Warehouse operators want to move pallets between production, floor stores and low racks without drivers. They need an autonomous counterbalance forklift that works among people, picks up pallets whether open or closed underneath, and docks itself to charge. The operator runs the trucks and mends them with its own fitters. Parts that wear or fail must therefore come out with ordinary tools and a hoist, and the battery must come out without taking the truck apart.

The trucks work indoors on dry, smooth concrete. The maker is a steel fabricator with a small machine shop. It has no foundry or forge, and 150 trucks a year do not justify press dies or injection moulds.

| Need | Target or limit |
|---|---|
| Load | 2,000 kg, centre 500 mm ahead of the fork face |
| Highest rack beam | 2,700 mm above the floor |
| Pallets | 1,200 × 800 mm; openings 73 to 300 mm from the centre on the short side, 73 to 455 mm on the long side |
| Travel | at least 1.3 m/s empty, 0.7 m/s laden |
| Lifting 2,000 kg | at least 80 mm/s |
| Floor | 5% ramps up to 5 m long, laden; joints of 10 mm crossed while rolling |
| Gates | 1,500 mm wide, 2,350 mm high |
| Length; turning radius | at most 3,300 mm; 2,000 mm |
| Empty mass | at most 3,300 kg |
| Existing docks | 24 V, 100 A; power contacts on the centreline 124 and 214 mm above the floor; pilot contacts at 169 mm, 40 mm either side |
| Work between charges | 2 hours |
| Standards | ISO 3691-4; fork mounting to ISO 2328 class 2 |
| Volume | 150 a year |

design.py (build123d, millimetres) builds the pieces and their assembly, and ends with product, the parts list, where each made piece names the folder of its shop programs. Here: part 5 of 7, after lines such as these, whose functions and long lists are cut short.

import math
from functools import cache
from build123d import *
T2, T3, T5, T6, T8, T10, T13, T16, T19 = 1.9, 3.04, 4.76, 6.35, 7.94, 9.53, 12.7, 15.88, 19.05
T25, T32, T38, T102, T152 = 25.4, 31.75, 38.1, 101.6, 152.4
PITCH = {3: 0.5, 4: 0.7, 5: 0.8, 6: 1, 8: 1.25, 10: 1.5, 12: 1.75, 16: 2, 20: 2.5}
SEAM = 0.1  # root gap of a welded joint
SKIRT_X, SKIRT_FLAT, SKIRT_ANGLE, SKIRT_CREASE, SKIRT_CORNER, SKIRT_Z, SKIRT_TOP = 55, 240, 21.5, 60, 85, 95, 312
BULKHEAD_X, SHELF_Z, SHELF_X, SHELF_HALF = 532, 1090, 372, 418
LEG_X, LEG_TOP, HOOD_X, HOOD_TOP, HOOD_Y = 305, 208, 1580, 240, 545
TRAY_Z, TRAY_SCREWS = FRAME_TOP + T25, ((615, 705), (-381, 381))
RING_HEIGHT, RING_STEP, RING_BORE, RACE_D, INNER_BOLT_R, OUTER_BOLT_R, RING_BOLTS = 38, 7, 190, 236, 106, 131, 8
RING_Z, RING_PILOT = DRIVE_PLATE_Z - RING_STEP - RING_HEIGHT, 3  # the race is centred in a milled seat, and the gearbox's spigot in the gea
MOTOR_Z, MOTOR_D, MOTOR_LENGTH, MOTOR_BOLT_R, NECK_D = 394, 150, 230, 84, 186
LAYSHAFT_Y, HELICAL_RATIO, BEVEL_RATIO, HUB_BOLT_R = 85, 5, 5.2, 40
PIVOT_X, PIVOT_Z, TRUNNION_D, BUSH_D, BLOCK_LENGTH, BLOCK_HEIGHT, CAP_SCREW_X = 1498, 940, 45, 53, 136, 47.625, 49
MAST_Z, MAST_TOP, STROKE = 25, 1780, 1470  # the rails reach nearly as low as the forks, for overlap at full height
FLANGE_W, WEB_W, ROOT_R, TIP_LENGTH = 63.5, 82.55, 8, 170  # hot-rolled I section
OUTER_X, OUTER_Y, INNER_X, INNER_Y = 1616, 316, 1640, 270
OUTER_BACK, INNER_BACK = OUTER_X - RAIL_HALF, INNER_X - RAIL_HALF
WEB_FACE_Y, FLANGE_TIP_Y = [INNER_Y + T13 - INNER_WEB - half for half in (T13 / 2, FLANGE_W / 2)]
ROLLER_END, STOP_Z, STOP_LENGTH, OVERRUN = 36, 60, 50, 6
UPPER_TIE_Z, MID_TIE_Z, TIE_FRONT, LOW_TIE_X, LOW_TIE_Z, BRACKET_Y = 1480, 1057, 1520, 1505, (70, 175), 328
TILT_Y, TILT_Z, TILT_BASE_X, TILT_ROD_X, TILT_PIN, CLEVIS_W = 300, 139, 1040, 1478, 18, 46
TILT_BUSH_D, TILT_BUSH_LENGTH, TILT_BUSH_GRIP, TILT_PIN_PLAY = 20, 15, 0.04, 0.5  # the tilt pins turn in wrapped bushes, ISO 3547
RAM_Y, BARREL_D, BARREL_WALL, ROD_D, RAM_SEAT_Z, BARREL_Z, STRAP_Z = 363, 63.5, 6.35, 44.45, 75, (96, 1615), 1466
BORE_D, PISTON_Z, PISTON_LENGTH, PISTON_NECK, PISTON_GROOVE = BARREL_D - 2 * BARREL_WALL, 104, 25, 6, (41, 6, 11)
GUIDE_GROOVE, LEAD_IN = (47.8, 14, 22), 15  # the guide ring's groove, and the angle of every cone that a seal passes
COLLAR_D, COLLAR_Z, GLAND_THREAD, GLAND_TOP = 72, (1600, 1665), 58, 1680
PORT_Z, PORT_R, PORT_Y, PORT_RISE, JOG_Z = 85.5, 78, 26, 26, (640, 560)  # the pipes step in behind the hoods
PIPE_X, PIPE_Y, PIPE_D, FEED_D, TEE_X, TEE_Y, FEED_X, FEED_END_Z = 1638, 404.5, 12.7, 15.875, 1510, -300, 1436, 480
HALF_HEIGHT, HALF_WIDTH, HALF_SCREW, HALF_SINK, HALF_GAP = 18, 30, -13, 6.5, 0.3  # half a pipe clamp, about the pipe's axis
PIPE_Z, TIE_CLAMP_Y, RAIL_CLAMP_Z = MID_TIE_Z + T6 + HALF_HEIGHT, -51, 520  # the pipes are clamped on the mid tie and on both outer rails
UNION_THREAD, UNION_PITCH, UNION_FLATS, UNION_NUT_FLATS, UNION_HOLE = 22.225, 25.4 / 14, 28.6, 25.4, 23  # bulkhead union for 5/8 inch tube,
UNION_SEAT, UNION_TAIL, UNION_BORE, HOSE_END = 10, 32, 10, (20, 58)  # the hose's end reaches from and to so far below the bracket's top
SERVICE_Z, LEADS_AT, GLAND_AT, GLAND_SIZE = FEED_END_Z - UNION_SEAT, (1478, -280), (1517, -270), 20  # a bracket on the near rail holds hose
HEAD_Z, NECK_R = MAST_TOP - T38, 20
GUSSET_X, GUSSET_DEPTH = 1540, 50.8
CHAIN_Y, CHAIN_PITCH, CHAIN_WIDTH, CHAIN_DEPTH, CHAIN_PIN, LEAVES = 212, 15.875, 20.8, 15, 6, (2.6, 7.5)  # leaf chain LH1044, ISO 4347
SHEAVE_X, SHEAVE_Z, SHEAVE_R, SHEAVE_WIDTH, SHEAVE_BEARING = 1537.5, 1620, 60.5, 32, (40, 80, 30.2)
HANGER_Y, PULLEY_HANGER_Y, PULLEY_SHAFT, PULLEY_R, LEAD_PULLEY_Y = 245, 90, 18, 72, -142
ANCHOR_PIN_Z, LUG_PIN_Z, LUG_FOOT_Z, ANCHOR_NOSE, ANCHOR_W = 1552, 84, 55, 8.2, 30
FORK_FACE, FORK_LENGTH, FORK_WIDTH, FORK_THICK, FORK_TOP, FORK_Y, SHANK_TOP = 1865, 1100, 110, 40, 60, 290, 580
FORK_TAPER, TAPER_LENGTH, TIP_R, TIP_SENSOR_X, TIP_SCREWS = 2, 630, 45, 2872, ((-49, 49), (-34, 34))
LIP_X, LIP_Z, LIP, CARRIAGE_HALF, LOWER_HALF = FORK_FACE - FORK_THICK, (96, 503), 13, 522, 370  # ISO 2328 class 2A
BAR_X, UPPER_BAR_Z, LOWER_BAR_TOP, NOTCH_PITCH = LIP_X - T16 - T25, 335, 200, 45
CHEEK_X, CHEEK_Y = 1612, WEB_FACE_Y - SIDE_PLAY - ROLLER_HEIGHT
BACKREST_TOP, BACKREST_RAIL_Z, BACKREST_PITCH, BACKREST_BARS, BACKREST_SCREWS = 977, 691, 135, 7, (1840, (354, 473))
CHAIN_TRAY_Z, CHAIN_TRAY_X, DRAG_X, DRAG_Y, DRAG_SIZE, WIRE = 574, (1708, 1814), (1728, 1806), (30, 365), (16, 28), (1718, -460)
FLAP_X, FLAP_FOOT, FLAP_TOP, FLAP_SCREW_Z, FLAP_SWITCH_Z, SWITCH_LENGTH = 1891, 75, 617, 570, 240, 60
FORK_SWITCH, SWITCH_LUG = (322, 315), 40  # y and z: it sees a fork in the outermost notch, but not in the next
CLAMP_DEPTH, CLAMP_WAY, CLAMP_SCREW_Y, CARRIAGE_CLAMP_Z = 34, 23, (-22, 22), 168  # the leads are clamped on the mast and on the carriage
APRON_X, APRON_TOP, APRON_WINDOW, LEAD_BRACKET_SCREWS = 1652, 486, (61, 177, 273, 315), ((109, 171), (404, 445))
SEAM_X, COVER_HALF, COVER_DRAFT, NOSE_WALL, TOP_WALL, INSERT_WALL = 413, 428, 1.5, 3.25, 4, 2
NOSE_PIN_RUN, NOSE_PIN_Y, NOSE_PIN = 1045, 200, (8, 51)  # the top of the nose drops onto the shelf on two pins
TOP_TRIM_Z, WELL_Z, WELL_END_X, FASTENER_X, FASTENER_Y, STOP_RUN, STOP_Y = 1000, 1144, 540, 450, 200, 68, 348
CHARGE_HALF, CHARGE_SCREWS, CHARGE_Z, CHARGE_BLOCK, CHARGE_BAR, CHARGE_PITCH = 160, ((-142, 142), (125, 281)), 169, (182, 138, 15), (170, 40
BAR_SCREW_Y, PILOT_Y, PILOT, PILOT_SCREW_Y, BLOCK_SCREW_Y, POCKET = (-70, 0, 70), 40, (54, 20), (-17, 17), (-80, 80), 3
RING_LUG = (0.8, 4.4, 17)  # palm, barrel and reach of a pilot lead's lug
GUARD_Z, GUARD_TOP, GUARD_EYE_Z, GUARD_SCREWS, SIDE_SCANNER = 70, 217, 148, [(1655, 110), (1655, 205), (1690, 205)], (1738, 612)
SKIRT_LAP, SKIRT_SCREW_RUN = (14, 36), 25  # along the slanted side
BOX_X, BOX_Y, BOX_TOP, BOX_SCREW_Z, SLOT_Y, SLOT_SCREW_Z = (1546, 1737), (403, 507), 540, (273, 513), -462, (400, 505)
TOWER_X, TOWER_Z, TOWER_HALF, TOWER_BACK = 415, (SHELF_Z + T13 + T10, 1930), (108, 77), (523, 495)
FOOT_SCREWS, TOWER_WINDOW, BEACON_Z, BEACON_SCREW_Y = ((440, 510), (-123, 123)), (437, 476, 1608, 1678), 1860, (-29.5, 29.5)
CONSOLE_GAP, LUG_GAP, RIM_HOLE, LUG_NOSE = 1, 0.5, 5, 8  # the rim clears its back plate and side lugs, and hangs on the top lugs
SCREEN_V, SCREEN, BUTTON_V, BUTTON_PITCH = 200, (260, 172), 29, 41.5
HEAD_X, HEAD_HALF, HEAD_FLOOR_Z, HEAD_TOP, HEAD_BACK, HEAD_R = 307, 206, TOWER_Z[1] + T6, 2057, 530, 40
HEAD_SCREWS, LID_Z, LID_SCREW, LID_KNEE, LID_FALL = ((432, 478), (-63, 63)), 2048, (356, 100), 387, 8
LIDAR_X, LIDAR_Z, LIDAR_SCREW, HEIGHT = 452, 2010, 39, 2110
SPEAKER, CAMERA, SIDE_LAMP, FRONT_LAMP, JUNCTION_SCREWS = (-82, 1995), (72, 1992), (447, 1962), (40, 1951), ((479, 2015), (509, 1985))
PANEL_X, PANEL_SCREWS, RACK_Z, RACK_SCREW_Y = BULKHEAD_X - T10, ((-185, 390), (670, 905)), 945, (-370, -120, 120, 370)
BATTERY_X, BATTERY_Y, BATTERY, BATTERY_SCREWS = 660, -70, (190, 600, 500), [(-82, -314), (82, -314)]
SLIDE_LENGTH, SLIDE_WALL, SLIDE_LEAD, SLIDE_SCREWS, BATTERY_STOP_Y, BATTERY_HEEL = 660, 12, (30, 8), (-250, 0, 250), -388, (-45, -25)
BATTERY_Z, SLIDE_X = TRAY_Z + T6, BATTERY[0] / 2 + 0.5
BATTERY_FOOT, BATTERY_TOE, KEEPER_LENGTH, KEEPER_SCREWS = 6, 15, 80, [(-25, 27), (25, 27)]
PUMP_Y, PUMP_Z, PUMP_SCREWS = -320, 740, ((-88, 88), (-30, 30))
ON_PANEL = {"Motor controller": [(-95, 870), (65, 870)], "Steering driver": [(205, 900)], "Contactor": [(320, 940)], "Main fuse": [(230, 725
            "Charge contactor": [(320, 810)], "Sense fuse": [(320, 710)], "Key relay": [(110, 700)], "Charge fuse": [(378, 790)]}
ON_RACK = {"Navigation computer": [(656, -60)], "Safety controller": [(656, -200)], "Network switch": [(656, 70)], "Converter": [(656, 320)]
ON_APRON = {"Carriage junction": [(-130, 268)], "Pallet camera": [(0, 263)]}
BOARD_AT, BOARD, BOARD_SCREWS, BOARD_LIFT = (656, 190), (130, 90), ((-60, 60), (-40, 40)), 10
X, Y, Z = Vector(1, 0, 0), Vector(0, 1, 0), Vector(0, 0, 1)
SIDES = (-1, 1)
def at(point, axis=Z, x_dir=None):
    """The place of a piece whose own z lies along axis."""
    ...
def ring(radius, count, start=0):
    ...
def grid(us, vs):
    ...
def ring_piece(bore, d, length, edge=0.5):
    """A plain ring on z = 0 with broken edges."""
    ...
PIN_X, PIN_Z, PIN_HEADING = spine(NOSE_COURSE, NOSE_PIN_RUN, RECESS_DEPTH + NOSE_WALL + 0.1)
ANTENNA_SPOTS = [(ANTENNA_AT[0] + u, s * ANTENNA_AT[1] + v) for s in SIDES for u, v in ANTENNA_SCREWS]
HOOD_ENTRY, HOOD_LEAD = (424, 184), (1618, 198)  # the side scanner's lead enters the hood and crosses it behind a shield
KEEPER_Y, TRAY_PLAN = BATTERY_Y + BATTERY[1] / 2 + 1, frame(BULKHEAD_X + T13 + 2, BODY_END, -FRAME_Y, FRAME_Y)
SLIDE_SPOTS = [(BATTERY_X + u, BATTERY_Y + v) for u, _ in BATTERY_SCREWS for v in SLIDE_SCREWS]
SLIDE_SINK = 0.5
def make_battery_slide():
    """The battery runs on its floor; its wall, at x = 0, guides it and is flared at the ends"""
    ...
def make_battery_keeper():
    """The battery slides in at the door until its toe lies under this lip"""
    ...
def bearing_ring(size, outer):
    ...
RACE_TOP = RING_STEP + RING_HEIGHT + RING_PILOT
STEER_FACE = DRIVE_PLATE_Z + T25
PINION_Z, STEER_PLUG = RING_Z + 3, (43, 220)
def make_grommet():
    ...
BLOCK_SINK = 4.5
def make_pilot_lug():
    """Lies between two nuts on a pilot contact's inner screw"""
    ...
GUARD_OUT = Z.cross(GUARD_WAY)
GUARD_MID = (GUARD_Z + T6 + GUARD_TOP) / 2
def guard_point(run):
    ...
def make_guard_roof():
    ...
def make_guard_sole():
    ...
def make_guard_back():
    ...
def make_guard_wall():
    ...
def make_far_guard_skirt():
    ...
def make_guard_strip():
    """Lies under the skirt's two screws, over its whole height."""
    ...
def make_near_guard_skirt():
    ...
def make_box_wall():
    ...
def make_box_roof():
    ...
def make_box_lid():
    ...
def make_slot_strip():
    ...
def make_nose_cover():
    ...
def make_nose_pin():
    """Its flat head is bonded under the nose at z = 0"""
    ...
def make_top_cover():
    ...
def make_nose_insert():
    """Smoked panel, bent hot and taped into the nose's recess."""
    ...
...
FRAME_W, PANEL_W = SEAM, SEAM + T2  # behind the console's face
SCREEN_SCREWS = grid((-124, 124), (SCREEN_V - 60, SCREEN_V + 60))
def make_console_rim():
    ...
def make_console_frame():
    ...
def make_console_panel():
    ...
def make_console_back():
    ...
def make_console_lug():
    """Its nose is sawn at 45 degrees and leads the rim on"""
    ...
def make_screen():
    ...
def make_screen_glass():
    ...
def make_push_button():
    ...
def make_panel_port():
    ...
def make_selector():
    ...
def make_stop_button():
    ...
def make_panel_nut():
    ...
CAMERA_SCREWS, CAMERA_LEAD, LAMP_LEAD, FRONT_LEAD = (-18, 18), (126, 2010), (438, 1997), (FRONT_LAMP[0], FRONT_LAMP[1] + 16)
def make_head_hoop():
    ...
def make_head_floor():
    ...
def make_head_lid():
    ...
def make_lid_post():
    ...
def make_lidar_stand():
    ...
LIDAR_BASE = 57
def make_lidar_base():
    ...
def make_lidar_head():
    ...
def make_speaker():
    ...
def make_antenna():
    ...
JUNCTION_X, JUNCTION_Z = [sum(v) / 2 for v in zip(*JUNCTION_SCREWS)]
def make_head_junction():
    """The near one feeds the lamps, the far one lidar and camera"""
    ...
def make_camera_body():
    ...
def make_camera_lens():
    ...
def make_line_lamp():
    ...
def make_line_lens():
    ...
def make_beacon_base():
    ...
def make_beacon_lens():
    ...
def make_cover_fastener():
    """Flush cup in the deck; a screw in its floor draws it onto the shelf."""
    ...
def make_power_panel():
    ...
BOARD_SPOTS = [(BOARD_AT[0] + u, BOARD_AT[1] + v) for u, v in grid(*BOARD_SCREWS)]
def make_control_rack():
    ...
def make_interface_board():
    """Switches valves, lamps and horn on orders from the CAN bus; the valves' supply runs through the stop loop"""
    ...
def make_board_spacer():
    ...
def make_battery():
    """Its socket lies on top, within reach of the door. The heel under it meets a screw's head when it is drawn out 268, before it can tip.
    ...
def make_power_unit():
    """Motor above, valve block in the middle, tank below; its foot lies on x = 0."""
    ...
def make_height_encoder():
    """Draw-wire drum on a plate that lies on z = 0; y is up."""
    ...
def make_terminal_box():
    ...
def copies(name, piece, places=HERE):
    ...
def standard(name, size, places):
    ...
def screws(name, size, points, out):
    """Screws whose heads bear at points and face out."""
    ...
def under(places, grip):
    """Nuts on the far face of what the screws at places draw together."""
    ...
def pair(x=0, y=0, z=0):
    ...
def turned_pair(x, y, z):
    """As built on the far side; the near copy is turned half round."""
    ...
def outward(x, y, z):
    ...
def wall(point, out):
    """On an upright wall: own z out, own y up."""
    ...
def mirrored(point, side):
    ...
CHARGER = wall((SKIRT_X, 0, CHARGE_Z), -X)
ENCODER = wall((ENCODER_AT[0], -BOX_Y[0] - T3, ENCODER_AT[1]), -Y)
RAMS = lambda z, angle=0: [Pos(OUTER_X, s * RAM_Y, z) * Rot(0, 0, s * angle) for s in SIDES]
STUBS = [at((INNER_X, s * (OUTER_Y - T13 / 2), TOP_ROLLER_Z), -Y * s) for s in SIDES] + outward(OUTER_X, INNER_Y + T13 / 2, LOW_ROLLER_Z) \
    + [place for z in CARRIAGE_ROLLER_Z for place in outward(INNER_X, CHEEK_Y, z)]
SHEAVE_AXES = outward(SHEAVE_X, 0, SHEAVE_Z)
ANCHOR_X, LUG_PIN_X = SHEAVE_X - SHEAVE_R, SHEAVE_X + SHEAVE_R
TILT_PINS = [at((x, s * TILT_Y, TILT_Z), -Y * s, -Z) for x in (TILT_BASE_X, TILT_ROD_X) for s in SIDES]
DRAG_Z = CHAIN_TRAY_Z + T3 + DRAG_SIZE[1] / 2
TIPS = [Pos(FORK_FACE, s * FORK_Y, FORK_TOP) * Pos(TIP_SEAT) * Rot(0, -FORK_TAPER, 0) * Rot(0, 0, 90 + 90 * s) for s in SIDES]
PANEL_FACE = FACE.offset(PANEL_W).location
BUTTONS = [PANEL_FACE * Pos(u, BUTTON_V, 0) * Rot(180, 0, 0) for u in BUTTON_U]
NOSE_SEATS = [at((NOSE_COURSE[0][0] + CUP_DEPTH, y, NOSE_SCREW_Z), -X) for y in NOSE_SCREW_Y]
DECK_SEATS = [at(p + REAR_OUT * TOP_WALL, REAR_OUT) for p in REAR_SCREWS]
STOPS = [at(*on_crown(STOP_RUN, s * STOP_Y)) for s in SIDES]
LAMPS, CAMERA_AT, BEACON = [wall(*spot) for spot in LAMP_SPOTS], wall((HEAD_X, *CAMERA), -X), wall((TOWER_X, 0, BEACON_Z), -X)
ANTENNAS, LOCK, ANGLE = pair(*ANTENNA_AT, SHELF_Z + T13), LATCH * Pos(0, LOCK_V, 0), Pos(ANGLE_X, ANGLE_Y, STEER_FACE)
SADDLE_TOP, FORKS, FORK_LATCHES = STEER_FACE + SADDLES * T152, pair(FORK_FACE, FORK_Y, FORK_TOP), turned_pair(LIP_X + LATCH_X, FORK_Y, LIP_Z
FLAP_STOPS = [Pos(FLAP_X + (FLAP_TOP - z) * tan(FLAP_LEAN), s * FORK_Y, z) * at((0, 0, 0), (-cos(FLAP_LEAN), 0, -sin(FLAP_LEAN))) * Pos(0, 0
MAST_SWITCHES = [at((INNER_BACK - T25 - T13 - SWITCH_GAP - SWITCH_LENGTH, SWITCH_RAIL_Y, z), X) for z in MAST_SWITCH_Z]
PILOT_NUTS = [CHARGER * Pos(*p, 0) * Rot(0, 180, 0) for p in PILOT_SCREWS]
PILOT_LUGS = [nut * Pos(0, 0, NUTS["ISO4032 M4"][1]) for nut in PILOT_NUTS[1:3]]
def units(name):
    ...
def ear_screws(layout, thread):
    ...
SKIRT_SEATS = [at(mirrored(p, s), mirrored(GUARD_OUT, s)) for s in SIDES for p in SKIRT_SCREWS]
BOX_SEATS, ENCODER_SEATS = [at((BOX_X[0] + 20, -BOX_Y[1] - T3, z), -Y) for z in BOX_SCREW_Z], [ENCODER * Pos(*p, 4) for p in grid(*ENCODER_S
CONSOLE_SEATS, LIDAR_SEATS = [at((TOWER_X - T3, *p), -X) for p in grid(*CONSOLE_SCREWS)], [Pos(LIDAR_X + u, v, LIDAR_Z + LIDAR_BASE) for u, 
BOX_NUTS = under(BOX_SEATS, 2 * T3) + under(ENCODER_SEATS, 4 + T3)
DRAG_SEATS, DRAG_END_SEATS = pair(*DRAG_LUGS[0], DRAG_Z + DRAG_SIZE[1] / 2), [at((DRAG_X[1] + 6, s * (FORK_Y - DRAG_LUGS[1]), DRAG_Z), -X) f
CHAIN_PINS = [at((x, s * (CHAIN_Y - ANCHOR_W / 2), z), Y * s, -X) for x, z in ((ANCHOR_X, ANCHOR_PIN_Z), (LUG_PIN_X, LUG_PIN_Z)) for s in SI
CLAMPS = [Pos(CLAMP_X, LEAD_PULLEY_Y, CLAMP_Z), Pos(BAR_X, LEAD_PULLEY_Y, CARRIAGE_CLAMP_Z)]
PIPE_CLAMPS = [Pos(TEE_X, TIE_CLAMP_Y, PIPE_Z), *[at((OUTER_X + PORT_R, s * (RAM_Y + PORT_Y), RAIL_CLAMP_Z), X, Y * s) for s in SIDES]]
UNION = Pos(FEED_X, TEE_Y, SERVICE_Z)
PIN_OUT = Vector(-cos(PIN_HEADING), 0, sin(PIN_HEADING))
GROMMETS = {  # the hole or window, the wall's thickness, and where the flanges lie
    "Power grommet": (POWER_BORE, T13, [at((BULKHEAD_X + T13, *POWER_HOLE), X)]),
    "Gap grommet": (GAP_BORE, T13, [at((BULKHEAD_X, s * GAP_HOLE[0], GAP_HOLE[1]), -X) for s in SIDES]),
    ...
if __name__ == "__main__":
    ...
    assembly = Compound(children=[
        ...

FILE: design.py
        *standard("Pilot nut", "ISO4032 M4", PILOT_NUTS + [lug * Pos(0, 0, RING_LUG[0]) for lug in PILOT_LUGS]),  # Pilot nut
        *copies("Pilot lug", make_pilot_lug(), PILOT_LUGS),  # Pilot lug
        *standard("Block screw", "ISO4762 M4x16", [CHARGER * Pos(u, 0, CHARGE_BLOCK[2] - BLOCK_SINK) for u in BLOCK_SCREW_Y]),  # Block screw
        *screws("Charge screw", "ISO7380 M6x12", [(SKIRT_X, *p) for p in grid(*CHARGE_SCREWS)], -X),  # Charge screw
        *copies("Guard sole", make_guard_sole(), [Pos(0, 0, GUARD_Z + T6 / 2) * Rot(90 - 90 * s, 0, 0) for s in SIDES]),  # Guard sole
        *copies("Guard roof", make_guard_roof(), [Pos(0, 0, GUARD_TOP + T6 / 2) * Rot(90 - 90 * s, 0, 0) for s in SIDES]),  # Guard roof
        *copies("Guard wall", make_guard_wall(), [Pos(0, 0, GUARD_MID) * Rot(90 - 90 * s, 0, 0) for s in SIDES]),  # Guard wall
        *copies("Guard back", make_guard_back(), pair(y=HOOD_Y + T6 / 2)),  # Guard back
        *copies("Grommet", make_grommet(), outward(HOOD_LEAD[0], HOOD_Y + T6, HOOD_LEAD[1])),  # Grommet
        *copies("Near guard skirt", make_near_guard_skirt()),  # Near guard skirt
        *copies("Far guard skirt", make_far_guard_skirt()),  # Far guard skirt
        *standard("Guard screw", "ISO7380 M8x16", [at((x, s * (HOOD_Y + T6), z), Y * s) for s in SIDES for x, z in GUARD_SCREWS]),  # Guard screw
        *copies("Guard strip", make_guard_strip(), [wall(mirrored(Vector(*guard_point(SKIRT_SCREW_RUN), GUARD_MID), s), mirrored(GUARD_OUT, s)) * Pos(0, 0, T2 / 2) for s in SIDES]),  # Guard strip
        *standard("Skirt screw", "ISO7380 M5x12", [seat * Pos(0, 0, T2) for seat in SKIRT_SEATS]),  # Skirt screw
        *standard("Skirt nut", "CLINCH M5", under(SKIRT_SEATS, 2 * T3)),  # Skirt nut
        *copies("Box wall", make_box_wall()),  # Box wall
        *copies("Box roof", make_box_roof(), [Pos(0, 0, BOX_TOP - T3 / 2)]),  # Box roof
        *copies("Box lid", make_box_lid(), [Pos(0, -BOX_Y[1] - T3 / 2, 0)]),  # Box lid
        *copies("Slot strip", make_slot_strip(), [Pos(BOX_X[0] + 1.5 * T3, 0, 0)]),  # Slot strip
        *copies("Terminal box", make_terminal_box(), [Pos(BOX_X[0] + 2 * T3, SLOT_Y, 0)]),  # Terminal box
        *copies("Height encoder", make_height_encoder(), [ENCODER]),  # Height encoder
        *standard("Encoder screw", "ISO4762 M5x10", ENCODER_SEATS),  # Encoder screw
        *screws("Slot screw", "ISO7380 M5x10", [(BOX_X[0] + T3, SLOT_Y, z) for z in SLOT_SCREW_Z], -X),  # Slot screw
        *standard("Box screw", "ISO7380 M5x10", BOX_SEATS),  # Box screw
        *standard("Box nut", "CLINCH M5", BOX_NUTS),  # Box nut
        *copies("Nose cover", make_nose_cover()),  # Nose cover
        *copies("Nose insert", make_nose_insert()),  # Nose insert
        *copies("Nose pin", make_nose_pin(), [at((PIN_X, s * NOSE_PIN_Y, PIN_Z), PIN_OUT) for s in SIDES]),  # Nose pin
        *standard("Cover washer", "ISO7089 M6", NOSE_SEATS + DECK_SEATS),  # Cover washer
        *standard("Nose screw", "ISO7380 M6x16", [seat * Pos(0, 0, 1.6) for seat in NOSE_SEATS]),  # Nose screw
        *copies("Top cover", make_top_cover()),  # Top cover
        *standard("Deck screw", "ISO7380 M6x16", [seat * Pos(0, 0, 1.6) for seat in DECK_SEATS]),  # Deck screw
        *standard("Deck nut", "CLINCH M6", under(DECK_SEATS, TOP_WALL + T3)),  # Deck nut
        *copies("Cover fastener", make_cover_fastener(), pair(FASTENER_X, FASTENER_Y, WELL_Z)),  # Cover fastener
        *standard("Fastener screw", "ISO4762 M6x16", pair(FASTENER_X, FASTENER_Y, SHELF_Z + T13 + 4)),  # Fastener screw
        *copies("Stop button", make_stop_button(), STOPS),  # Stop button
        *copies("Tower column", make_tower_column()),  # Tower column
        *copies("Tower back", make_tower_back(), [Pos(TOWER_BACK[0] - T3, 0, TOWER_Z[0]) * Rot(0, -TOWER_LEAN, 0) * Pos(0, 0, -0.1)]),  # Tower back
        *copies("Tower foot", make_tower_foot(), [Pos(0, 0, TOWER_Z[0] - T10 / 2)]),  # Tower foot
        *copies("Tower top", make_tower_top(), [Pos(0, 0, TOWER_Z[1] + T6 / 2)]),  # Tower top
        *screws("Foot screw", "ISO4762 M10x20", [(*p, TOWER_Z[0]) for p in grid(*FOOT_SCREWS)], Z),  # Foot screw
        *copies("Console rim", make_console_rim()),  # Console rim
        *copies("Console frame", make_console_frame(), [FACE.offset(FRAME_W + T2 / 2).location]),  # Console frame
        *copies("Console panel", make_console_panel(), [FACE.offset(PANEL_W + T3 / 2).location]),  # Console panel
        *copies("Console back", make_console_back(), [Pos(TOWER_X - T3 / 2, 0, 0)]),  # Console back
        *copies("Console lug", make_console_lug(), CONSOLE_LUGS[:2] + [place * Pos(0, 0, -LUG_GAP) for place in CONSOLE_LUGS[2:]]),  # Console lug
        *standard("Console screw", "ISO7380 M6x12", CONSOLE_SEATS),  # Console screw
        *standard("Console nut", "CLINCH M6", under(CONSOLE_SEATS, 2 * T3)),  # Console nut
        *standard("Rim screw", "ISO7380 M4x10", [place * Pos(0, 0, T2) for place in CONSOLE_LUGS]),  # Rim screw
        *copies("Screen", make_screen(), [PANEL_FACE * Pos(0, SCREEN_V, 0)]),  # Screen
        *copies("Screen glass", make_screen_glass(), [PANEL_FACE * Pos(0, SCREEN_V, 0)]),  # Screen glass
        *standard("Screen screw", "ISO7380 M4x8", [PANEL_FACE * Pos(*p, T3) for p in SCREEN_SCREWS]),  # Screen screw
        *copies("Key switch", make_selector(), BUTTONS[:1]),  # Key switch
        *copies("Reset button", make_push_button(), BUTTONS[1:2]),  # Reset button
        *copies("Start button", make_push_button(), BUTTONS[2:3]),  # Start button
        *copies("Release button", make_push_button(), BUTTONS[3:4]),  # Release button
        *copies("Service port", make_panel_port(), BUTTONS[4:7]),  # Service port
        *copies("Mode selector", make_selector(), BUTTONS[7:]),  # Mode selector
        *copies("Panel nut", make_panel_nut(), [b * Pos(0, 0, -T3 - 5) for b in BUTTONS] + [b * Pos(0, 0, -TOP_WALL - 5.05) for b in STOPS]),  # Panel nut
        *copies("Head hoop", make_head_hoop()),  # Head hoop
        *copies("Head floor", make_head_floor()),  # Head floor
        *copies("Head lid", make_head_lid()),  # Head lid
        *copies("Lid post", make_lid_post(), pair(*LID_SCREW, HEAD_FLOOR_Z + T3)),  # Lid post
        *copies("Lidar stand", make_lidar_stand(), [Pos(LIDAR_X, 0, 0)]),  # Lidar stand
        *copies("Lidar base", make_lidar_base(), [Pos(LIDAR_X, 0, LIDAR_Z)]),  # Lidar base
        *copies("Lidar head", make_lidar_head(), [Pos(LIDAR_X, 0, LIDAR_Z)]),  # Lidar head
        *standard("Lidar screw", "ISO4762 M4x65", LIDAR_SEATS),  # Lidar screw
        *standard("Lidar nut", "CLINCH M4", under(LIDAR_SEATS, LIDAR_BASE + T3)),  # Lidar nut
        *screws("Head screw", "ISO4762 M6x10", [(*p, HEAD_FLOOR_Z + T3) for p in grid(*HEAD_SCREWS)], Z),  # Head screw
        *standard("Lid screw", "ISO7380 M4x10", pair(*LID_SCREW, LID_Z + T2)),  # Lid screw
        *copies("Speaker", make_speaker(), [at((HEAD_X + T3, *SPEAKER), X)]),  # Speaker
        *copies("Antenna", make_antenna(), ANTENNAS),  # Antenna
        *screws("Antenna screw", "ISO7380 M4x20", [(*p, SHELF_Z + T13 + 12) for p in ANTENNA_SPOTS], Z),  # Antenna screw
        *copies("Head junction", make_head_junction(), [wall((JUNCTION_X, s * (HEAD_HALF - T3 - 6), JUNCTION_Z), -Y) for s in SIDES]),  # Head junction
        *standard("Junction screw", "ISO7380 M4x10", [at((x, s * HEAD_HALF, z), Y * s) for s in SIDES for x, z in JUNCTION_SCREWS]),  # Junction screw
        *copies("Camera body", make_camera_body(), [CAMERA_AT]),  # Camera body
        *copies("Camera lens", make_camera_lens(), [CAMERA_AT]),  # Camera lens
        *standard("Camera screw", "ISO4762 M4x8", [CAMERA_AT * Pos(u, 0, -T3) * Rot(180, 0, 0) for u in CAMERA_SCREWS]),  # Camera screw
        *copies("Line lamp", make_line_lamp(), LAMPS),  # Line lamp
        *copies("Line lens", make_line_lens(), LAMPS),  # Line lens
        *standard("Lamp screw", "ISO4762 M6x10", [place * Pos(0, 0, -T3) * Rot(180, 0, 0) for place in LAMPS]),  # Lamp screw
        *copies("Beacon base", make_beacon_base(), [BEACON]),  # Beacon base
        *copies("Beacon lens", make_beacon_lens(), [BEACON]),  # Beacon lens
        *standard("Beacon screw", "ISO4762 M3x8", [BEACON * Pos(u, 0, 4) for u in BEACON_SCREW_Y]),  # Beacon screw
        *copies("Battery slide", make_battery_slide(), [Pos(BATTERY_X + s * SLIDE_X, BATTERY_Y, TRAY_Z) * Rot(0, 0, 90 - 90 * s) for s in SIDES]),  # Battery slide
        *screws("Slide screw", "ISO10642 M6x16", [(*p, BATTERY_Z - SLIDE_SINK) for p in SLIDE_SPOTS], Z),  # Slide screw
        *copies("Battery", make_battery(), [Pos(BATTERY_X, BATTERY_Y, BATTERY_Z)]),  # Battery
        *standard("Battery stop", "ISO4762 M6x16", [Pos(BATTERY_X, BATTERY_STOP_Y, TRAY_Z)]),  # Battery stop
        *screws("Battery screw", "ISO4762 M8x30", [(BATTERY_X + u, BATTERY_Y + v, BATTERY_Z + BATTERY_FOOT) for u, v in BATTERY_SCREWS], Z),  # Battery screw
        *copies("Battery keeper", make_battery_keeper(), [Pos(BATTERY_X, KEEPER_Y, TRAY_Z)]),  # Battery keeper
        *screws("Keeper screw", "ISO4762 M8x35", [(BATTERY_X + u, KEEPER_Y + v, TRAY_Z + T19) for u, v in KEEPER_SCREWS], Z),  # Keeper screw
        *copies("Power unit", make_power_unit(), [Pos(BULKHEAD_X, PUMP_Y, PUMP_Z)]),  # Power unit
        *screws("Pump screw", "ISO4762 M10x20", [(BULKHEAD_X - 8, PUMP_Y + u, PUMP_Z + v) for u, v in grid(*PUMP_SCREWS)], -X),  # Pump screw
        *copies("Power panel", make_power_panel(), [Pos(PANEL_X + T10 / 2, 0, 0)]),  # Power panel
        *screws("Power panel screw", "ISO4762 M8x20", [(PANEL_X, *p) for p in grid(*PANEL_SCREWS)], -X),  # Power panel screw
        *units("Motor controller"),  # Motor controller
        *units("Steering driver"),  # Steering driver
        *units("Contactor"),  # Contactor
        *units("Main fuse"),  # Main fuse
        *units("Fuse block"),  # Fuse block
        *units("Charge contactor"),  # Charge contactor
        *units("Charge fuse"),  # Charge fuse
        *units("Sense fuse"),  # Sense fuse
        *units("Key relay"),  # Key relay
        *standard("Controller screw", "ISO4762 M6x12", ear_screws(ON_PANEL, 6)),  # Controller screw
        *standard("Switchgear screw", "ISO4762 M5x12", ear_screws(ON_PANEL, 5)),  # Switchgear screw
        *copies("Control rack", make_control_rack()),  # Control rack
        *screws("Rack screw", "ISO7380 M6x12", [(BULKHEAD_X + T13 + T3, y, RACK_Z + 22) for y in RACK_SCREW_Y], X),  # Rack screw
        *units("Navigation computer"),  # Navigation computer
        *units("Safety controller"),  # Safety controller
        *units("Network switch"),  # Network switch
        *units("Converter"),  # Converter
        *units("Inertial sensor"),  # Inertial sensor
        *standard("Computer screw", "ISO4762 M5x10", ear_screws(ON_RACK, 5)),  # Computer screw
        *standard("Computer nut", "CLINCH M5", under(ear_screws(ON_RACK, 5), 4 + T3)),  # Computer nut
        *standard("Module screw", "ISO4762 M4x10", ear_screws(ON_RACK, 4)),  # Module screw
        *standard("Module nut", "CLINCH M4", under(ear_screws(ON_RACK, 4), 4 + T3)),  # Module nut
        *copies("Interface board", make_interface_board(), [Pos(*BOARD_AT, RACK_Z + T3 + BOARD_LIFT)]),  # Interface board
        *copies("Board spacer", make_board_spacer(), [Pos(*p, RACK_Z + T3) for p in BOARD_SPOTS]),  # Board spacer
        *screws("Board screw", "ISO7380 M3x6", [(*p, RACK_Z + T3 + BOARD_LIFT + 1.6) for p in BOARD_SPOTS], Z),  # Board screw
        *copies("Near outer rail", make_near_outer_rail(), [Pos(OUTER_X, -OUTER_Y, MAST_Z)]),  # Near outer rail
        *copies("Far outer rail", make_far_outer_rail(), [Pos(OUTER_X, OUTER_Y, MAST_Z)]),  # Far outer rail
        *copies("Near inner rail", make_near_inner_rail(), [Pos(INNER_X, -INNER_Y, MAST_Z)]),  # Near inner rail
        *copies("Far inner rail", make_far_inner_rail(), [Pos(INNER_X, INNER_Y, MAST_Z)]),  # Far inner rail
        *copies("Roller stub", make_roller_stub(), STUBS),  # Roller stub
        *copies("Mast roller", make_mast_roller(), STUBS),  # Mast roller
        *copies("Roller cover", make_roller_cover(), STUBS),  # Roller cover
        *standard("Roller screw", "ISO10642 M5x16", [stub * Pos(0, y, COVER_TOP) for stub in STUBS for y in COVER_SCREW_Y]),  # Roller screw
        *copies("Carriage stop", make_carriage_stop(), pair(INNER_X + FLANGE_X, FLANGE_TIP_Y - T6 / 2, STOP_Z + STOP_LENGTH + STROKE + OVERRUN) + pair(INNER_X + FLANGE_X, CHEEK_Y + T6 / 2, STOP_Z)),  # Carriage stop
        *copies("Upper tie", make_upper_tie(), [Pos(0, 0, UPPER_TIE_Z - T32 / 2)]),  # Upper tie
        *copies("Mid tie", make_mid_tie(), [Pos(0, 0, CLAMP_Z)]),  # Mid tie
        *copies("Lower tie", make_lower_tie(), [Pos(LOW_TIE_X + T16 / 2, 0, 0)]),  # Lower tie
        *copies("Mast foot", make_mast_foot(), pair(y=TILT_Y)),  # Mast foot
        *copies("Pivot bracket", make_pivot_bracket(), pair(y=BRACKET_Y)),  # Pivot bracket
        *copies("Trunnion", make_trunnion(), outward(PIVOT_X, BRACKET_Y + T32 / 2, PIVOT_Z)),  # Trunnion
        *copies("Near shield", make_near_shield()),  # Near shield
        *copies("Far shield", make_far_shield()),  # Far shield
        *copies("Switch rail", make_switch_rail(), [Pos(TIE_FRONT + T16 / 2, SWITCH_RAIL_Y, SWITCH_RAIL_Z)]),  # Switch rail
        *copies("Mast switch", make_proximity_switch(), MAST_SWITCHES),  # Mast switch
        *standard("Mast switch nut", "ISO4035 M12x1", [at((x, SWITCH_RAIL_Y, z), -X) for x, z in zip((LOW_TIE_X, TIE_FRONT), MAST_SWITCH_Z)]),  # Mast switch nut
        *copies("Ram seat", make_ram_seat(), turned_pair(OUTER_X, RAM_Y, RAM_SEAT_Z - T19 / 2)),  # Ram seat
        *copies("Ram base", make_ram_base(), RAMS(RAM_SEAT_Z)),  # Ram base
        *copies("Ram barrel", make_ram_barrel(), RAMS(BARREL_Z[0])),  # Ram barrel
        *copies("Near elbow", make_port_elbow(-1), RAMS(PORT_Z)[:1]),  # Near elbow
        *copies("Far elbow", make_port_elbow(1), RAMS(PORT_Z)[1:]),  # Far elbow
        *copies("Ram collar", make_ram_collar(), RAMS(COLLAR_Z[0], BLEED_ANGLE)),  # Ram collar
        *copies("Breather", make_breather(), RAMS(COLLAR_Z[0] + BLEED_Z, BLEED_ANGLE)),  # Breather
        *copies("Ram gland", make_ram_gland(), RAMS(COLLAR_Z[0])),  # Ram gland
        *standard("Gland ring", "ORING 54x3", RAMS(COLLAR_Z[1] - 2.5)),  # Gland ring
        *copies("Rod seal", ring_piece(ROD_D - 2 * SEAL_LIP, 2 * SEAL_R, 5.2), RAMS(COLLAR_Z[0] + SEAL_Z[0])),  # Rod seal
        *copies("Rod wiper", make_rod_wiper(), RAMS(GLAND_TOP - WIPER_RIM[1] - WIPER)),  # Rod wiper
        *copies("Ram rod", make_ram_rod(), RAMS(ROD_Z)),  # Ram rod
        *copies("Ram piston", make_ram_piston(), RAMS(PISTON_Z)),  # Ram piston
        *copies("Piston seal", ring_piece(PISTON_GROOVE[0] - 1, BORE_D + 2 * SEAL_LIP, 4.7), RAMS(PISTON_Z + PISTON_GROOVE[1])),  # Piston seal
        *copies("Guide ring", make_guide_ring(), RAMS(PISTON_Z + GUIDE_GROOVE[1] + 0.1)),  # Guide ring
        *standard("Rod screw", "ISO4762 M16x45", RAMS(MAST_TOP - ROD_SINK)),  # Rod screw
        *copies("Ram strap", make_ram_strap(), turned_pair(OUTER_X, RAM_Y, STRAP_Z)),  # Ram strap
        *standard("Strap screw", "ISO7380 M8x16", [at((OUTER_X + u * FLANGE_X, s * (OUTER_Y + FLANGE_W / 2 + T3), STRAP_Z), Y * s) for s in SIDES for u in SIDES]),  # Strap screw
        *copies("Tee block", make_tee_block(), [Pos(TEE_X, TEE_Y, PIPE_Z)]),  # Tee block
        *screws("Tee screw", "ISO4762 M6x50", [(TEE_X - 6 + u, TEE_Y + v, PIPE_Z + 14) for u, v in TEE_SCREWS], Z),  # Tee screw
        *copies("Pressure transducer", make_pressure_transducer(), [Pos(TEE_X, TEE_Y, PIPE_Z + 14)]),  # Pressure transducer
        *copies("Near pipe", make_near_pipe()),  # Near pipe
        *copies("Far pipe", make_far_pipe()),  # Far pipe
        *copies("Feed pipe", make_feed_pipe()),  # Feed pipe
        *copies("Service bracket", make_service_bracket(), [Pos(0, 0, SERVICE_Z - T8 / 2)]),  # Service bracket
        *copies("Bulkhead union", make_bulkhead_union(), [UNION]),  # Bulkhead union
        *copies("Union lock nut", make_union_lock_nut(), [UNION * Pos(0, 0, -T8)]),  # Union lock nut
        *copies("Hose end", make_hose_end(), [UNION]),  # Hose end
        *copies("Cable gland", make_cable_gland(), [Pos(*GLAND_AT, SERVICE_Z)]),  # Cable gland
        *copies("Clamp plate", make_clamp_plate(), [place * Pos(0, 0, -HALF_HEIGHT - T6 / 2) for place in PIPE_CLAMPS]),  # Clamp plate
        *copies("Pipe clamp", make_pipe_clamp(), [place * Rot(turn, 0, 0) for turn in (180, 0) for place in PIPE_CLAMPS]),  # Pipe clamp
        *standard("Pipe screw", "ISO4762 M6x35", [place * Pos(HALF_SCREW, 0, HALF_HEIGHT - HALF_SINK) for place in PIPE_CLAMPS]),  # Pipe screw
        *copies("Lead clamp", make_lead_clamp(), CLAMPS),  # Lead clamp
        *standard("Clamp screw", "ISO4762 M6x45", [place * at((-CLAMP_DEPTH, y, 0), -X) for place in CLAMPS for y in CLAMP_SCREW_Y]),  # Clamp screw
        *copies("Head plate", make_head_plate(), [Pos(0, 0, HEAD_Z)]),  # Head plate
        *copies("Head band", make_head_band()),  # Head band
        *copies("Head gusset", make_head_gusset(), outward(GUSSET_X, HANGER_Y + T32, HEAD_Z - GUSSET_DEPTH / 2)),  # Head gusset
        *copies("Sheave hanger", make_sheave_hanger(), pair(y=HANGER_Y + T32 / 2)),  # Sheave hanger
        *copies("Pulley hanger", make_pulley_hanger(), pair(y=PULLEY_HANGER_Y + T6 / 2)),  # Pulley hanger
        *copies("Inner tie", make_inner_tie(), [Pos(INNER_BACK - T25 - T13 / 2, 0, 0)]),  # Inner tie

        *copies("Tie block", make_tie_block(), pair(INNER_BACK - T25 / 2, INNER_Y - T13 / 2 - T25 / 2, INNER_TIE_Z[0])),  # Tie block
        *copies("Stop pad", make_stop_pad(), [Pos(INNER_BACK - T6 / 2, INNER_Y - 15, STOP_PAD_Z)]),  # Stop pad
        *copies("Sheave shaft", make_sheave_shaft(), SHEAVE_AXES),  # Sheave shaft
        *standard("Shaft clip", "DIN6799 12", [at((SHEAVE_X, s * (PULLEY_HANGER_Y - 0.1 - CLIP), SHEAVE_Z), Y * s, -Z) for s in SIDES]),  # Shaft clip
        *copies("Sheave", make_sheave(), outward(SHEAVE_X, CHAIN_Y, SHEAVE_Z)),  # Sheave
        *copies("Sheave bearing outer", bearing_ring(SHEAVE_BEARING, True), outward(SHEAVE_X, BEARING_Y, SHEAVE_Z)),  # Sheave bearing outer
        *copies("Sheave bearing inner", bearing_ring(SHEAVE_BEARING, False), outward(SHEAVE_X, BEARING_Y, SHEAVE_Z)),  # Sheave bearing inner
        *copies("Sheave spacer", make_sheave_spacer(), outward(SHEAVE_X, CHAIN_Y + SHEAVE_WIDTH / 2, SHEAVE_Z)),  # Sheave spacer
        *copies("Lead pulley", make_lead_pulley(), SHEAVE_AXES[:1]),  # Lead pulley
        *copies("Hose pulley", make_hose_pulley(), SHEAVE_AXES[1:]),  # Hose pulley
        *copies("Chain anchor", make_chain_anchor(), pair(ANCHOR_X, CHAIN_Y, ANCHOR_PIN_Z)),  # Chain anchor
        *standard("Anchor lock nut", "ISO4035 M16", pair(ANCHOR_X, CHAIN_Y, UPPER_TIE_Z)),  # Anchor lock nut
        *screws("Anchor nut", "ISO4032 M16", [(ANCHOR_X, s * CHAIN_Y, UPPER_TIE_Z - T32) for s in SIDES], -Z),  # Anchor nut
        *copies("Chain end", make_chain_end(), pair(ANCHOR_X, CHAIN_Y, ANCHOR_PIN_Z) + pair(LUG_PIN_X, CHAIN_Y, LUG_PIN_Z)),  # Chain end
        *copies("Chain pin", make_chain_pin(), CHAIN_PINS),  # Chain pin
        *standard("Chain clip", "DIN6799 4", [place * Pos(0, 0, ANCHOR_W + 0.1) for place in CHAIN_PINS]),  # Chain clip
        *copies("Tilt barrel", make_tilt_barrel(), pair(TILT_BASE_X, TILT_Y, TILT_Z)),  # Tilt barrel
        *copies("Tilt rod", make_tilt_rod(), pair(TILT_BASE_X, TILT_Y, TILT_Z)),  # Tilt rod
        *copies("Tilt bush", make_tilt_bush(), [place * Pos(0, 0, -TILT_BUSH_LENGTH / 2) for place in TILT_PINS]),  # Tilt bush
        *copies("Tilt pin", make_tilt_pin(), TILT_PINS),  # Tilt pin
        *standard("Tilt clip", "DIN6799 12", [place * Rot(0, 0, 180) * Pos(0, 0, -CLEVIS_W / 2 - TILT_PIN_PLAY - CLIP) for place in TILT_PINS]),  # Tilt clip
        *copies("Carriage cheek", make_carriage_cheek(), pair(y=CHEEK_MID)),  # Carriage cheek
        *copies("Upper bar", make_upper_bar(), [Pos(BAR_X + T25 / 2, 0, 0)]),  # Upper bar
        *copies("Upper lip", make_upper_lip(), [Pos(LIP_X - T16 / 2, 0, 0)]),  # Upper lip
        *copies("Lower bar", make_lower_bar(), [Pos(BAR_X + T25 / 2, 0, 0)]),  # Lower bar
        *copies("Lower lip", make_lower_lip(), [Pos(LIP_X - T16 / 2, 0, 0)]),  # Lower lip
        *copies("Backrest pad", make_backrest_pad(), pair(LIP_X + T32 / 2, CARRIAGE_HALF - T19 / 2, UPPER_BAR_Z)),  # Backrest pad
        *copies("Chain lug", make_chain_lug(), pair(LUG_PIN_X, CHAIN_Y, LUG_PIN_Z)),  # Chain lug
        *copies("Apron", make_apron()),  # Apron
        *copies("Hose bracket", make_hose_bracket()),  # Hose bracket
        *copies("Lead step", make_lead_step()),  # Lead step
        *screws("Bracket screw", "ISO7380 M5x10", [(APRON_X - T3, *p) for p in grid(*LEAD_BRACKET_SCREWS) + grid(*STEP_SCREWS)], -X),  # Bracket screw
        *units("Carriage junction"),  # Carriage junction
        *units("Pallet camera"),  # Pallet camera
        *standard("Apron screw", "ISO4762 M5x10", ear_screws(ON_APRON, 5)),  # Apron screw
        *copies("Chain tray", make_chain_tray(), [Pos(0, 0, CHAIN_TRAY_Z + T3 / 2)]),  # Chain tray
        *standard("Chain tray screw", "ISO7380 M6x12", pair(TRAY_SCREW_X, CHEEK_MID, CHAIN_TRAY_Z + T3)),  # Chain tray screw
        *copies("Drag chain", make_drag_chain(), [Pos(0, 0, DRAG_Z) * Rot(90 - 90 * s, 0, 0) for s in SIDES]),  # Drag chain
        *standard("Drag screw", "ISO4762 M5x35", DRAG_SEATS),  # Drag screw
        *standard("Drag end screw", "ISO7380 M5x16", DRAG_END_SEATS),  # Drag end screw
        *standard("Drag nut", "CLINCH M5", under(DRAG_SEATS, DRAG_SIZE[1] + T3) + under(DRAG_END_SEATS, LIP_X - DRAG_X[1] - 6)),  # Drag nut
        *copies("Backrest hoop", make_backrest_hoop()),  # Backrest hoop
        *copies("Backrest post", make_backrest_post(), pair(y=CARRIAGE_HALF + T10 / 2)),  # Backrest post
        *copies("Backrest rail", make_backrest_rail(), [at((BACKREST_X + T38 / 2, SEAM - HOOP_HALF, BACKREST_RAIL_Z - T10 / 2), Y)]),  # Backrest rail
        *copies("Backrest bar", make_backrest_bar(), [Pos(BACKREST_X + T38 / 2, (k - BACKREST_BARS // 2) * BACKREST_PITCH, BACKREST_RAIL_Z) for k in range(BACKREST_BARS)]),  # Backrest bar
        *standard("Backrest screw", "ISO7380 M10x25", [at((BACKREST_SCREWS[0], s * HOOP_HALF, z), Y * s) for s in SIDES for z in BACKREST_SCREWS[1]]),  # Backrest screw
        *copies("Fork", make_fork(), FORKS),  # Fork
        *copies("Fork latch", make_fork_latch(), FORK_LATCHES),  # Fork latch
        *copies("Fork pin", make_fork_pin(), FORK_LATCHES),  # Fork pin
        *copies("Conduit", make_conduit(), pair(CONDUIT_X[0], CONDUIT_Y, CONDUIT_Z)),  # Conduit
        *copies("Conduit bush", make_conduit_bush(), [at((x, s * CONDUIT_Y, CONDUIT_Z), X * way) for s in SIDES for x, way in zip(CONDUIT_X, SIDES)]),  # Conduit bush
        *copies("Pallet flap", make_pallet_flap(), pair(y=FORK_Y)),  # Pallet flap
        *copies("Flap stop", make_flap_stop(), FLAP_STOPS),  # Flap stop
        *screws("Flap screw", "ISO7380 M6x12", [(LIP_X - T3, s * FORK_Y + y, FLAP_SCREW_Z) for s in SIDES for y in FLAP_SCREW_Y], -X),  # Flap screw
        *copies("Flap switch", make_proximity_switch(), [at((LIP_X, s * FORK_Y, FLAP_SWITCH_Z), X) for s in SIDES]),  # Flap switch
        *copies("Switch lug", make_switch_lug(), pair(BAR_X + T16 / 2, FORK_SWITCH[0], UPPER_BAR_Z - SWITCH_LUG)),  # Switch lug
        *copies("Fork switch", make_proximity_switch(), [at((LIP_X - SWITCH_GAP - SWITCH_LENGTH, s * FORK_SWITCH[0], FORK_SWITCH[1]), X) for s in SIDES]),  # Fork switch
        *standard("Switch nut", "ISO4035 M12x1", [at((FORK_FACE, s * FORK_Y, FLAP_SWITCH_Z), X) for s in SIDES]
                  + [at((BAR_X, s * FORK_SWITCH[0], FORK_SWITCH[1]), -X) for s in SIDES]),  # Switch nut
        *copies("Tip shoe", make_tip_shoe(), TIPS),  # Tip shoe
        *copies("Tip sensor", make_tip_sensor(), TIPS),  # Tip sensor
        *standard("Shoe screw", "ISO7380 M6x16", [tip * at((*p, -T3), -Z) for tip in TIPS for p in grid(*TIP_SCREWS)]),  # Shoe screw
        *standard("Sensor screw", "ISO7380 M3x8", [tip * at((u, TIP_SENSOR_Y + T3, v), Y) for tip in TIPS for u, v in grid(*TIP_SENSOR_SCREWS)]),  # Sensor screw
    ])


# ---------------------------------------------------------------- the product

GREY, BLUE, ORANGE = "#626264 paint", "#54599f paint", "#f09a10 paint"
S235, S355, DC01, CRMO = "mild steel S235", "structural steel S355", "steel DC01", "alloy steel 42CrMo4"
MADE = {name: (material, finish) for material, finish, names in [
    (S355, GREY, "Frame plate, Leg, Inner cheek, Outer cheek, Cross tie, Tilt lug, Trunnion block, Trunnion cap, Leg block, Near visor, Far visor, "
                 "Near guard skirt, Far guard skirt, Scanner bracket, Carriage stop, Upper tie, Mid tie, Lower tie, Mast foot, Pivot bracket, Ram seat, Ram base, "
                 "Ram barrel, Ram collar, Head plate, Head gusset, Sheave hanger, Carriage cheek, Upper bar, Upper lip, Lower bar, Lower lip, Trunnion"),
    (S235, GREY, "Floor, Bulkhead, Rear beam, Drive web, Drive plate, Tower shelf, Charge post, Panel tab, Near hood, Far hood, Tray, Nose weight, Floor weight, Wide slab, "
                 "Narrow slab, Battery keeper, Apron, Bumper carrier, Bumper rim, Charge panel, Guard sole, Guard roof, Guard back, Tower foot, Tower top, Console lug, Lid post, "
                 "Near shield, Far shield, Switch rail, Near pipe, Far pipe, Feed pipe, Head band, Pulley hanger, Inner tie, Tie block, Stop pad, Backrest pad, "
                 "Backrest hoop, Backrest post, Backrest rail, Backrest bar, Saddle weight, Flap stop, Service bracket, Clamp plate, Well shield, Switch lug"),
    (S235, BLUE, "Near shell, Far shell, Door"),
    (DC01, BLUE, "Door strip, Rear panel"),
    (DC01, GREY, "Carrier pad, Guard strip, Guard wall, Box wall, Box roof, Box lid, Slot strip, Tower column, Tower back, Console rim, "
                 "Console frame, Console panel, Console back, Head hoop, Head floor, Head lid, Lidar stand, Control rack, Ram strap, Hose bracket, Lead step, "
                 "Chain tray, Pallet flap, Tip shoe"),
    (CRMO, "zinc steel", "Axle, Sheave shaft"),
    (CRMO, "chrome", "Tilt pin"),
    ("steel C45", "blackened steel", "Sheave"),
    ("free-cutting steel 11SMnPb30", "zinc steel", "Wheel spacer, Wheel sleeve, Sheave spacer"),
    (S355, ORANGE, "Wheel hub"),
    ("ductile iron", "cast iron", "Ram gland, Ram piston"),
    ("hardened shaft steel", "chrome", "Ram rod"),
    ("case-hardening steel 16MnCr5", "steel", "Steering pinion"),
    ("phosphor bronze", "bronze", "Trunnion bush"),
    ("copper", "copper", "Charge bar, Pilot contact, Charge stud"),
    ("aluminium 5052-H32", "aluminium", "Power panel"),
    ("aluminium 6061-T6", GREY, "Left strip, Right strip, Strip cap"),
    ("acetal (POM)", "#6a6a6c plastic", "Charge block, Lead pulley, Hose pulley, Tip pad, Battery slide"),
    ("ABS", BLUE, "Nose cover, Top cover"),
    ("ABS", "#48494b plastic", "Nose insert"),
    ("FR4", "green plastic", "Interface board"),
] for name in names.split(", ")}


def thread(d, points, axis, depth, male=False, pitch=None):
    return [{"male": male, "d": d, "pitch": pitch or PITCH[d], "from": list(Vector(p)), "to": list(Vector(p) + axis * depth)} for p in points]


def bought(name, finish, grams, threads=(), material=None):
    return {"bought": name, "finish": finish, "grams": grams, **({"threads": threads} if threads else {}), **({"material": material} if material else {})}


DARK, BLACK = "#505052 plastic", "black plastic"
GEARBOX, TRACTION = "vertical helical-bevel drive gearbox 26:1, oil filled", "AC traction motor 24 V 2.2 kW 3000 rpm with spring brake 32 N m and two-output safety encoder"
SERVO, SLEWING = "steering servo 24 V 400 W with 40:1 planetary gearbox and absolute encoder", "four-point slewing bearing 190 x 306 x 48 with centring spigots, module 3, 100 teeth"
SCANNER, TILT_RAM = "safety laser scanner 24 V 4 W, 270 deg", "double-acting hydraulic cylinder 50/28 x 112 with clevis ends and holding valve"
LIDAR, SCREEN_UNIT, CAMERA_UNIT = "3D lidar 24 V 8 W", "touch panel 10.1 inch 24 V 10 W", "camera 24 V 3 W with swivel bracket"
LINE_LAMP, BEACON_UNIT = "red boundary LED lamp 24 V 6 W with bracket", "LED signal beacon 24 V 2 W"
TYRE = "press-on polyurethane tyre 210 x 110 x 170 on a steel band, 95 Shore A"
FORK_UNIT, FORK_LOCK = "forged fork ISO 2328 class 2A, 1100 x 110 x 40, 1250 kg at 500, with cable duct and sensor holes", "fork locking pin M12 with spring and stay-open lever"
ROLLER_UNIT = "combined mast bearing 82 x 33 with side roller and weld-on stub, C0 80 kN"
RAIL = f"hot-rolled mast profile 120.65 deep, {MAST_LENGTH} long, tracks sized to 82.55, tracks and roots induction-hardened to 45 HRC, 5 deep"  # for 1460 MPa under a carriage roller at 37.3 kN
LOCK_UNIT, ANGLE_UNIT = "flush pull with quarter-turn cam lock, 90 x 124", "two-channel absolute angle encoder 24 V with measuring pinion, module 3, 20 teeth"
HINGE_UNIT = "concealed weld-on pivot hinge with a spring-retracted pin of 5"
SWITCH_THREAD = thread(12, [(0, 0, 0)], Z, SWITCH_LENGTH, True, 1)
BARREL_THREAD = thread(22, [(0, 0, 0)], -Z, 16, True, 1)
BOUGHT = {
    "Load tyre": bought(TYRE, "#f09a10 plastic", 1200, material="TPU"),
    "Tyre band": bought(TYRE, ORANGE, 1900, material=S235),
    "Grommet": bought("cable bush 15 x 7", "black rubber", 2, material="rubber EPDM"),
    **{name: bought(f"self-adhesive edge trim, 2 thick, cut to length for {length:.0f} plate" if "trim" in name else f"grommet for a hole of {hole} in {length:.0f} plate",
                    "black rubber", 20 if "trim" in name else 5, material="rubber EPDM") for name, (hole, length, _) in GROMMETS.items()},
    "Conduit bush": bought("cable bush for square tube 12.7", "black rubber", 1, material="rubber EPDM"),
    "Grease nipple": bought("flush grease nipple DIN 3405 M6", "zinc steel", 2, thread(6, [(0, 0, 0)], -Z, 6.5, True)),
    "Nose pin": bought("bonding pin 8 x 51 with a head of 30", "zinc steel", 27, material=S235),
    "Drive wheel": bought("polyurethane drive wheel 250 x 80, five bolts, 1900 kg", "#f09a10 plastic", 9000),
    "Wheel bearing outer": bought("ball bearing 6307-2RS C3", "steel", 280),
    "Wheel bearing inner": bought("ball bearing 6307-2RS C3", "steel", 180),
    "Sheave bearing outer": bought("double-row ball bearing 3208-2RS C3", "steel", 340),
    "Sheave bearing inner": bought("double-row ball bearing 3208-2RS C3", "steel", 240),
    "Mast roller": bought(ROLLER_UNIT, "steel", 600),
    "Roller stub": bought(ROLLER_UNIT, "steel", 400, thread(5, STUB_HOLES, -Z, 16), S355),
    "Roller cover": bought(ROLLER_UNIT, "steel", 105),
    **{f"{side} outer rail": bought(f"{RAIL}, web 12.7, notched and drilled, outer {hand}", GREY, 47200, thread(8, [(x, s * y, z) for x, y, z in STRAP_HOLES], -Y * s, 20), S355)
       for side, hand, s in (("Near", "left", -1), ("Far", "right", 1))},
    **{f"{side} inner rail": bought(f"{RAIL}, web 15.9, notched, flared and drilled, inner {hand}", GREY, 53000, material=S355) for side, hand in (("Near", "left"), ("Far", "right"))},
    "Fork": bought(FORK_UNIT, GREY, 53000, thread(6, SHOE_HOLES, -TIP_DOWN, 22) + thread(6, FLAP_HOLES, X, 16) + thread(12, [SWITCH_HOLE], X, FORK_THICK, pitch=1)
                   + thread(12, [LATCH_HOLE], Z, HOOK_TOP), CRMO),
    "Conduit": bought(FORK_UNIT, GREY, 480, material=S235),
    "Slewing inner": bought(SLEWING, "steel", 4500, thread(8, [(*p, RACE_TOP) for p in ring(INNER_BOLT_R, RING_BOLTS, 22.5)], -Z, 22)),
    "Slewing gear": bought(SLEWING, "steel", 7500),
    "Gearbox": bought(GEARBOX, "#3a3a3c paint", 26000, thread(8, [(*p, RING_Z) for p in ring(OUTER_BOLT_R, RING_BOLTS, 22.5)], -Z, 17)
                      + thread(8, [(*p, MOTOR_Z) for p in ring(MOTOR_BOLT_R, 4, 45)], -Z, 20)),
    "Gearbox input": bought(GEARBOX, "steel", 700),
    "Gearbox layshaft": bought(GEARBOX, "steel", 2800),
    "Gearbox output": bought(GEARBOX, "steel", 4000, thread(12, [(u, 12, v) for u, v in ring(HUB_BOLT_R, 5, 90)], Y, 24)),
    "Traction stator": bought(TRACTION, "aluminium", 15000),
    "Traction rotor": bought(TRACTION, "steel", 7000),
    "Traction brake": bought(TRACTION, "blackened steel", 5000),
    "Traction encoder": bought(TRACTION, BLACK, 200),
    "Steering motor": bought(SERVO, "#2a2a2c paint", 4600),
    "Steering shaft": bought(SERVO, "steel", 400, thread(6, [(0, 0, PINION_Z - STEER_FACE + 0.5)], Z, 18)),
    "Pinion washer": bought("washer 6.4 x 24 x 2", "zinc steel", 7, material=S235),
    "Angle encoder": bought(ANGLE_UNIT, "aluminium", 650),
    "Angle pinion": bought(ANGLE_UNIT, "steel", 250),
    "Tilt barrel": bought(TILT_RAM, GREY, 4500),
    "Tilt rod": bought(TILT_RAM, "chrome", 2200),
    "Tilt bush": bought("wrapped plain bush ISO 3547 18 x 20 x 15, steel-backed, PTFE-lined, dry running, 140 MPa", "bronze", 7),
    "Chain end": bought("end links of a leaf chain LH1044, 113 pitches", "blackened steel", 55, material="steel C45"),
    "Chain anchor": bought("leaf chain anchor bolt M16 for LH1044", GREY, 420, thread(16, [(0, 0, ANCHOR_THREAD[0])], -Z, ANCHOR_THREAD[1], True)),
    "Chain lug": bought("weld-on anchor block for leaf chain LH1044", GREY, 210, material=S355),
    "Chain pin": bought("hardened connecting pin for leaf chain LH1044", "blackened steel", 8, material=CRMO),
    "Rod seal": bought("rod seal 44.45 x 52.45 x 5.2", "blue rubber", 5, material="rubber NBR"),
    "Rod wiper": bought("snap-in rod wiper 44.45 x 52.45 x 4/7", "black rubber", 4, material="rubber NBR"),
    "Piston seal": bought("polyurethane piston seal 50.8 x 41 x 4.7, 93 Shore A, 40 MPa", "blue rubber", 5, material="TPU"),
    "Guide ring": {**bought("slit piston guide ring 50.8 x 47.8 x 7.8", "#7a5a30 plastic", 5, material="PTFE"), "flexible": True},
    "Near elbow": bought("weld-on elbow fitting for 12.7 tube with burst valve, cutting ring and union nut, left", GREY, 290, material=S235),
    "Far elbow": bought("weld-on elbow fitting for 12.7 tube with burst valve, cutting ring and union nut, right", GREY, 290, material=S235),
    "Breather": bought("breather elbow M8", "#e8dcd0 paint", 60, thread(8, [(COLLAR_D / 2, 0, 0)], -X, 8, True)),
    "Tee block": bought("hydraulic tee block with cutting rings and union nuts 15.9 and 12.7 and a gauge port", GREY, 580, thread(10, [(0, 0, 14)], -Z, 9, pitch=1)),
    "Pressure transducer": bought("two-channel pressure transducer 25 MPa, 24 V, on a sealed banjo M10 x 1", GREY, 130, thread(10, [(0, 0, 0)], -Z, 8, True, 1)),
    "Bulkhead union": bought("straight bulkhead union SAE J514, 7/8-14 UNF, for 15.9 tube, 24 MPa, with cutting ring and union nut", "zinc steel", 165, thread(UNION_THREAD, [(0, 0, 0)], -Z, UNION_TAIL, True, UNION_PITCH)),
    "Union lock nut": bought("bulkhead lock nut 7/8-14 UNF", "zinc steel", 25, thread(UNION_THREAD, [(0, 0, 0)], -Z, 8, pitch=UNION_PITCH)),
    "Hose end": bought("crimped end of a two-braid hose EN 857 2SC DN10, 33 MPa, with sealing cone and swivel nut 7/8-14 UNF", "zinc steel", 95, thread(UNION_THREAD, [(0, 0, -HOSE_END[0])], -Z, UNION_TAIL - HOSE_END[0], pitch=UNION_PITCH)),
    "Cable gland": bought("cable gland M20 x 1.5 with an insert for three leads of 4", BLACK, 14, thread(GLAND_SIZE, [(0, 0, 0)], -Z, T8, True, 1.5)),
    "Pipe clamp": bought("half of a polyamide pipe clamp for 12.7 tube, one screw M6", DARK, 14, material="PA6"),
    "Lead clamp": bought("twin cable clamp 2 x 12", DARK, 70),
    "Power unit": bought("hydraulic power unit 24 V 3.5 kW, 12 L/min, relief 14 MPa on lift and 16 MPa on tilt, 10 L tank, with lowering and tilt valves that shut without current", "#2a2a2c paint", 38000),
    "Battery": bought("LiFePO4 battery 24 V 230 Ah with protection, thermistor and isolated CAN", "#2a2a2c paint", 70000),
    "Motor controller": bought("AC motor controller 24 V 350 A, isolated CAN, with safe torque off, ready contact and a key input that feeds its logic and precharges it through 20 ohm", BLACK, 2800),
    "Steering driver": bought("servo driver 24 V 50 A, isolated CAN, with safe torque off, ready contact and a key input that feeds its logic and precharges it through 20 ohm", BLACK, 700),
    "Contactor": bought("DC contactor 24 V 400 A with mirror contact", BLACK, 750),
    "Main fuse": bought("fuse 355 A in holder", BLACK, 200),
    "Charge fuse": bought("fuse 125 A in holder", BLACK, 200),
    "Charge contactor": bought("two-pole DC contactor 24 V 150 A, coil 12 W", BLACK, 800),
    "Sense fuse": bought("two fuses of 1 A in a two-pole holder, 10 kA at 24 V", BLACK, 60),
    "Key relay": bought("relay 24 V 30 A with coil diode, in a socket", BLACK, 70),
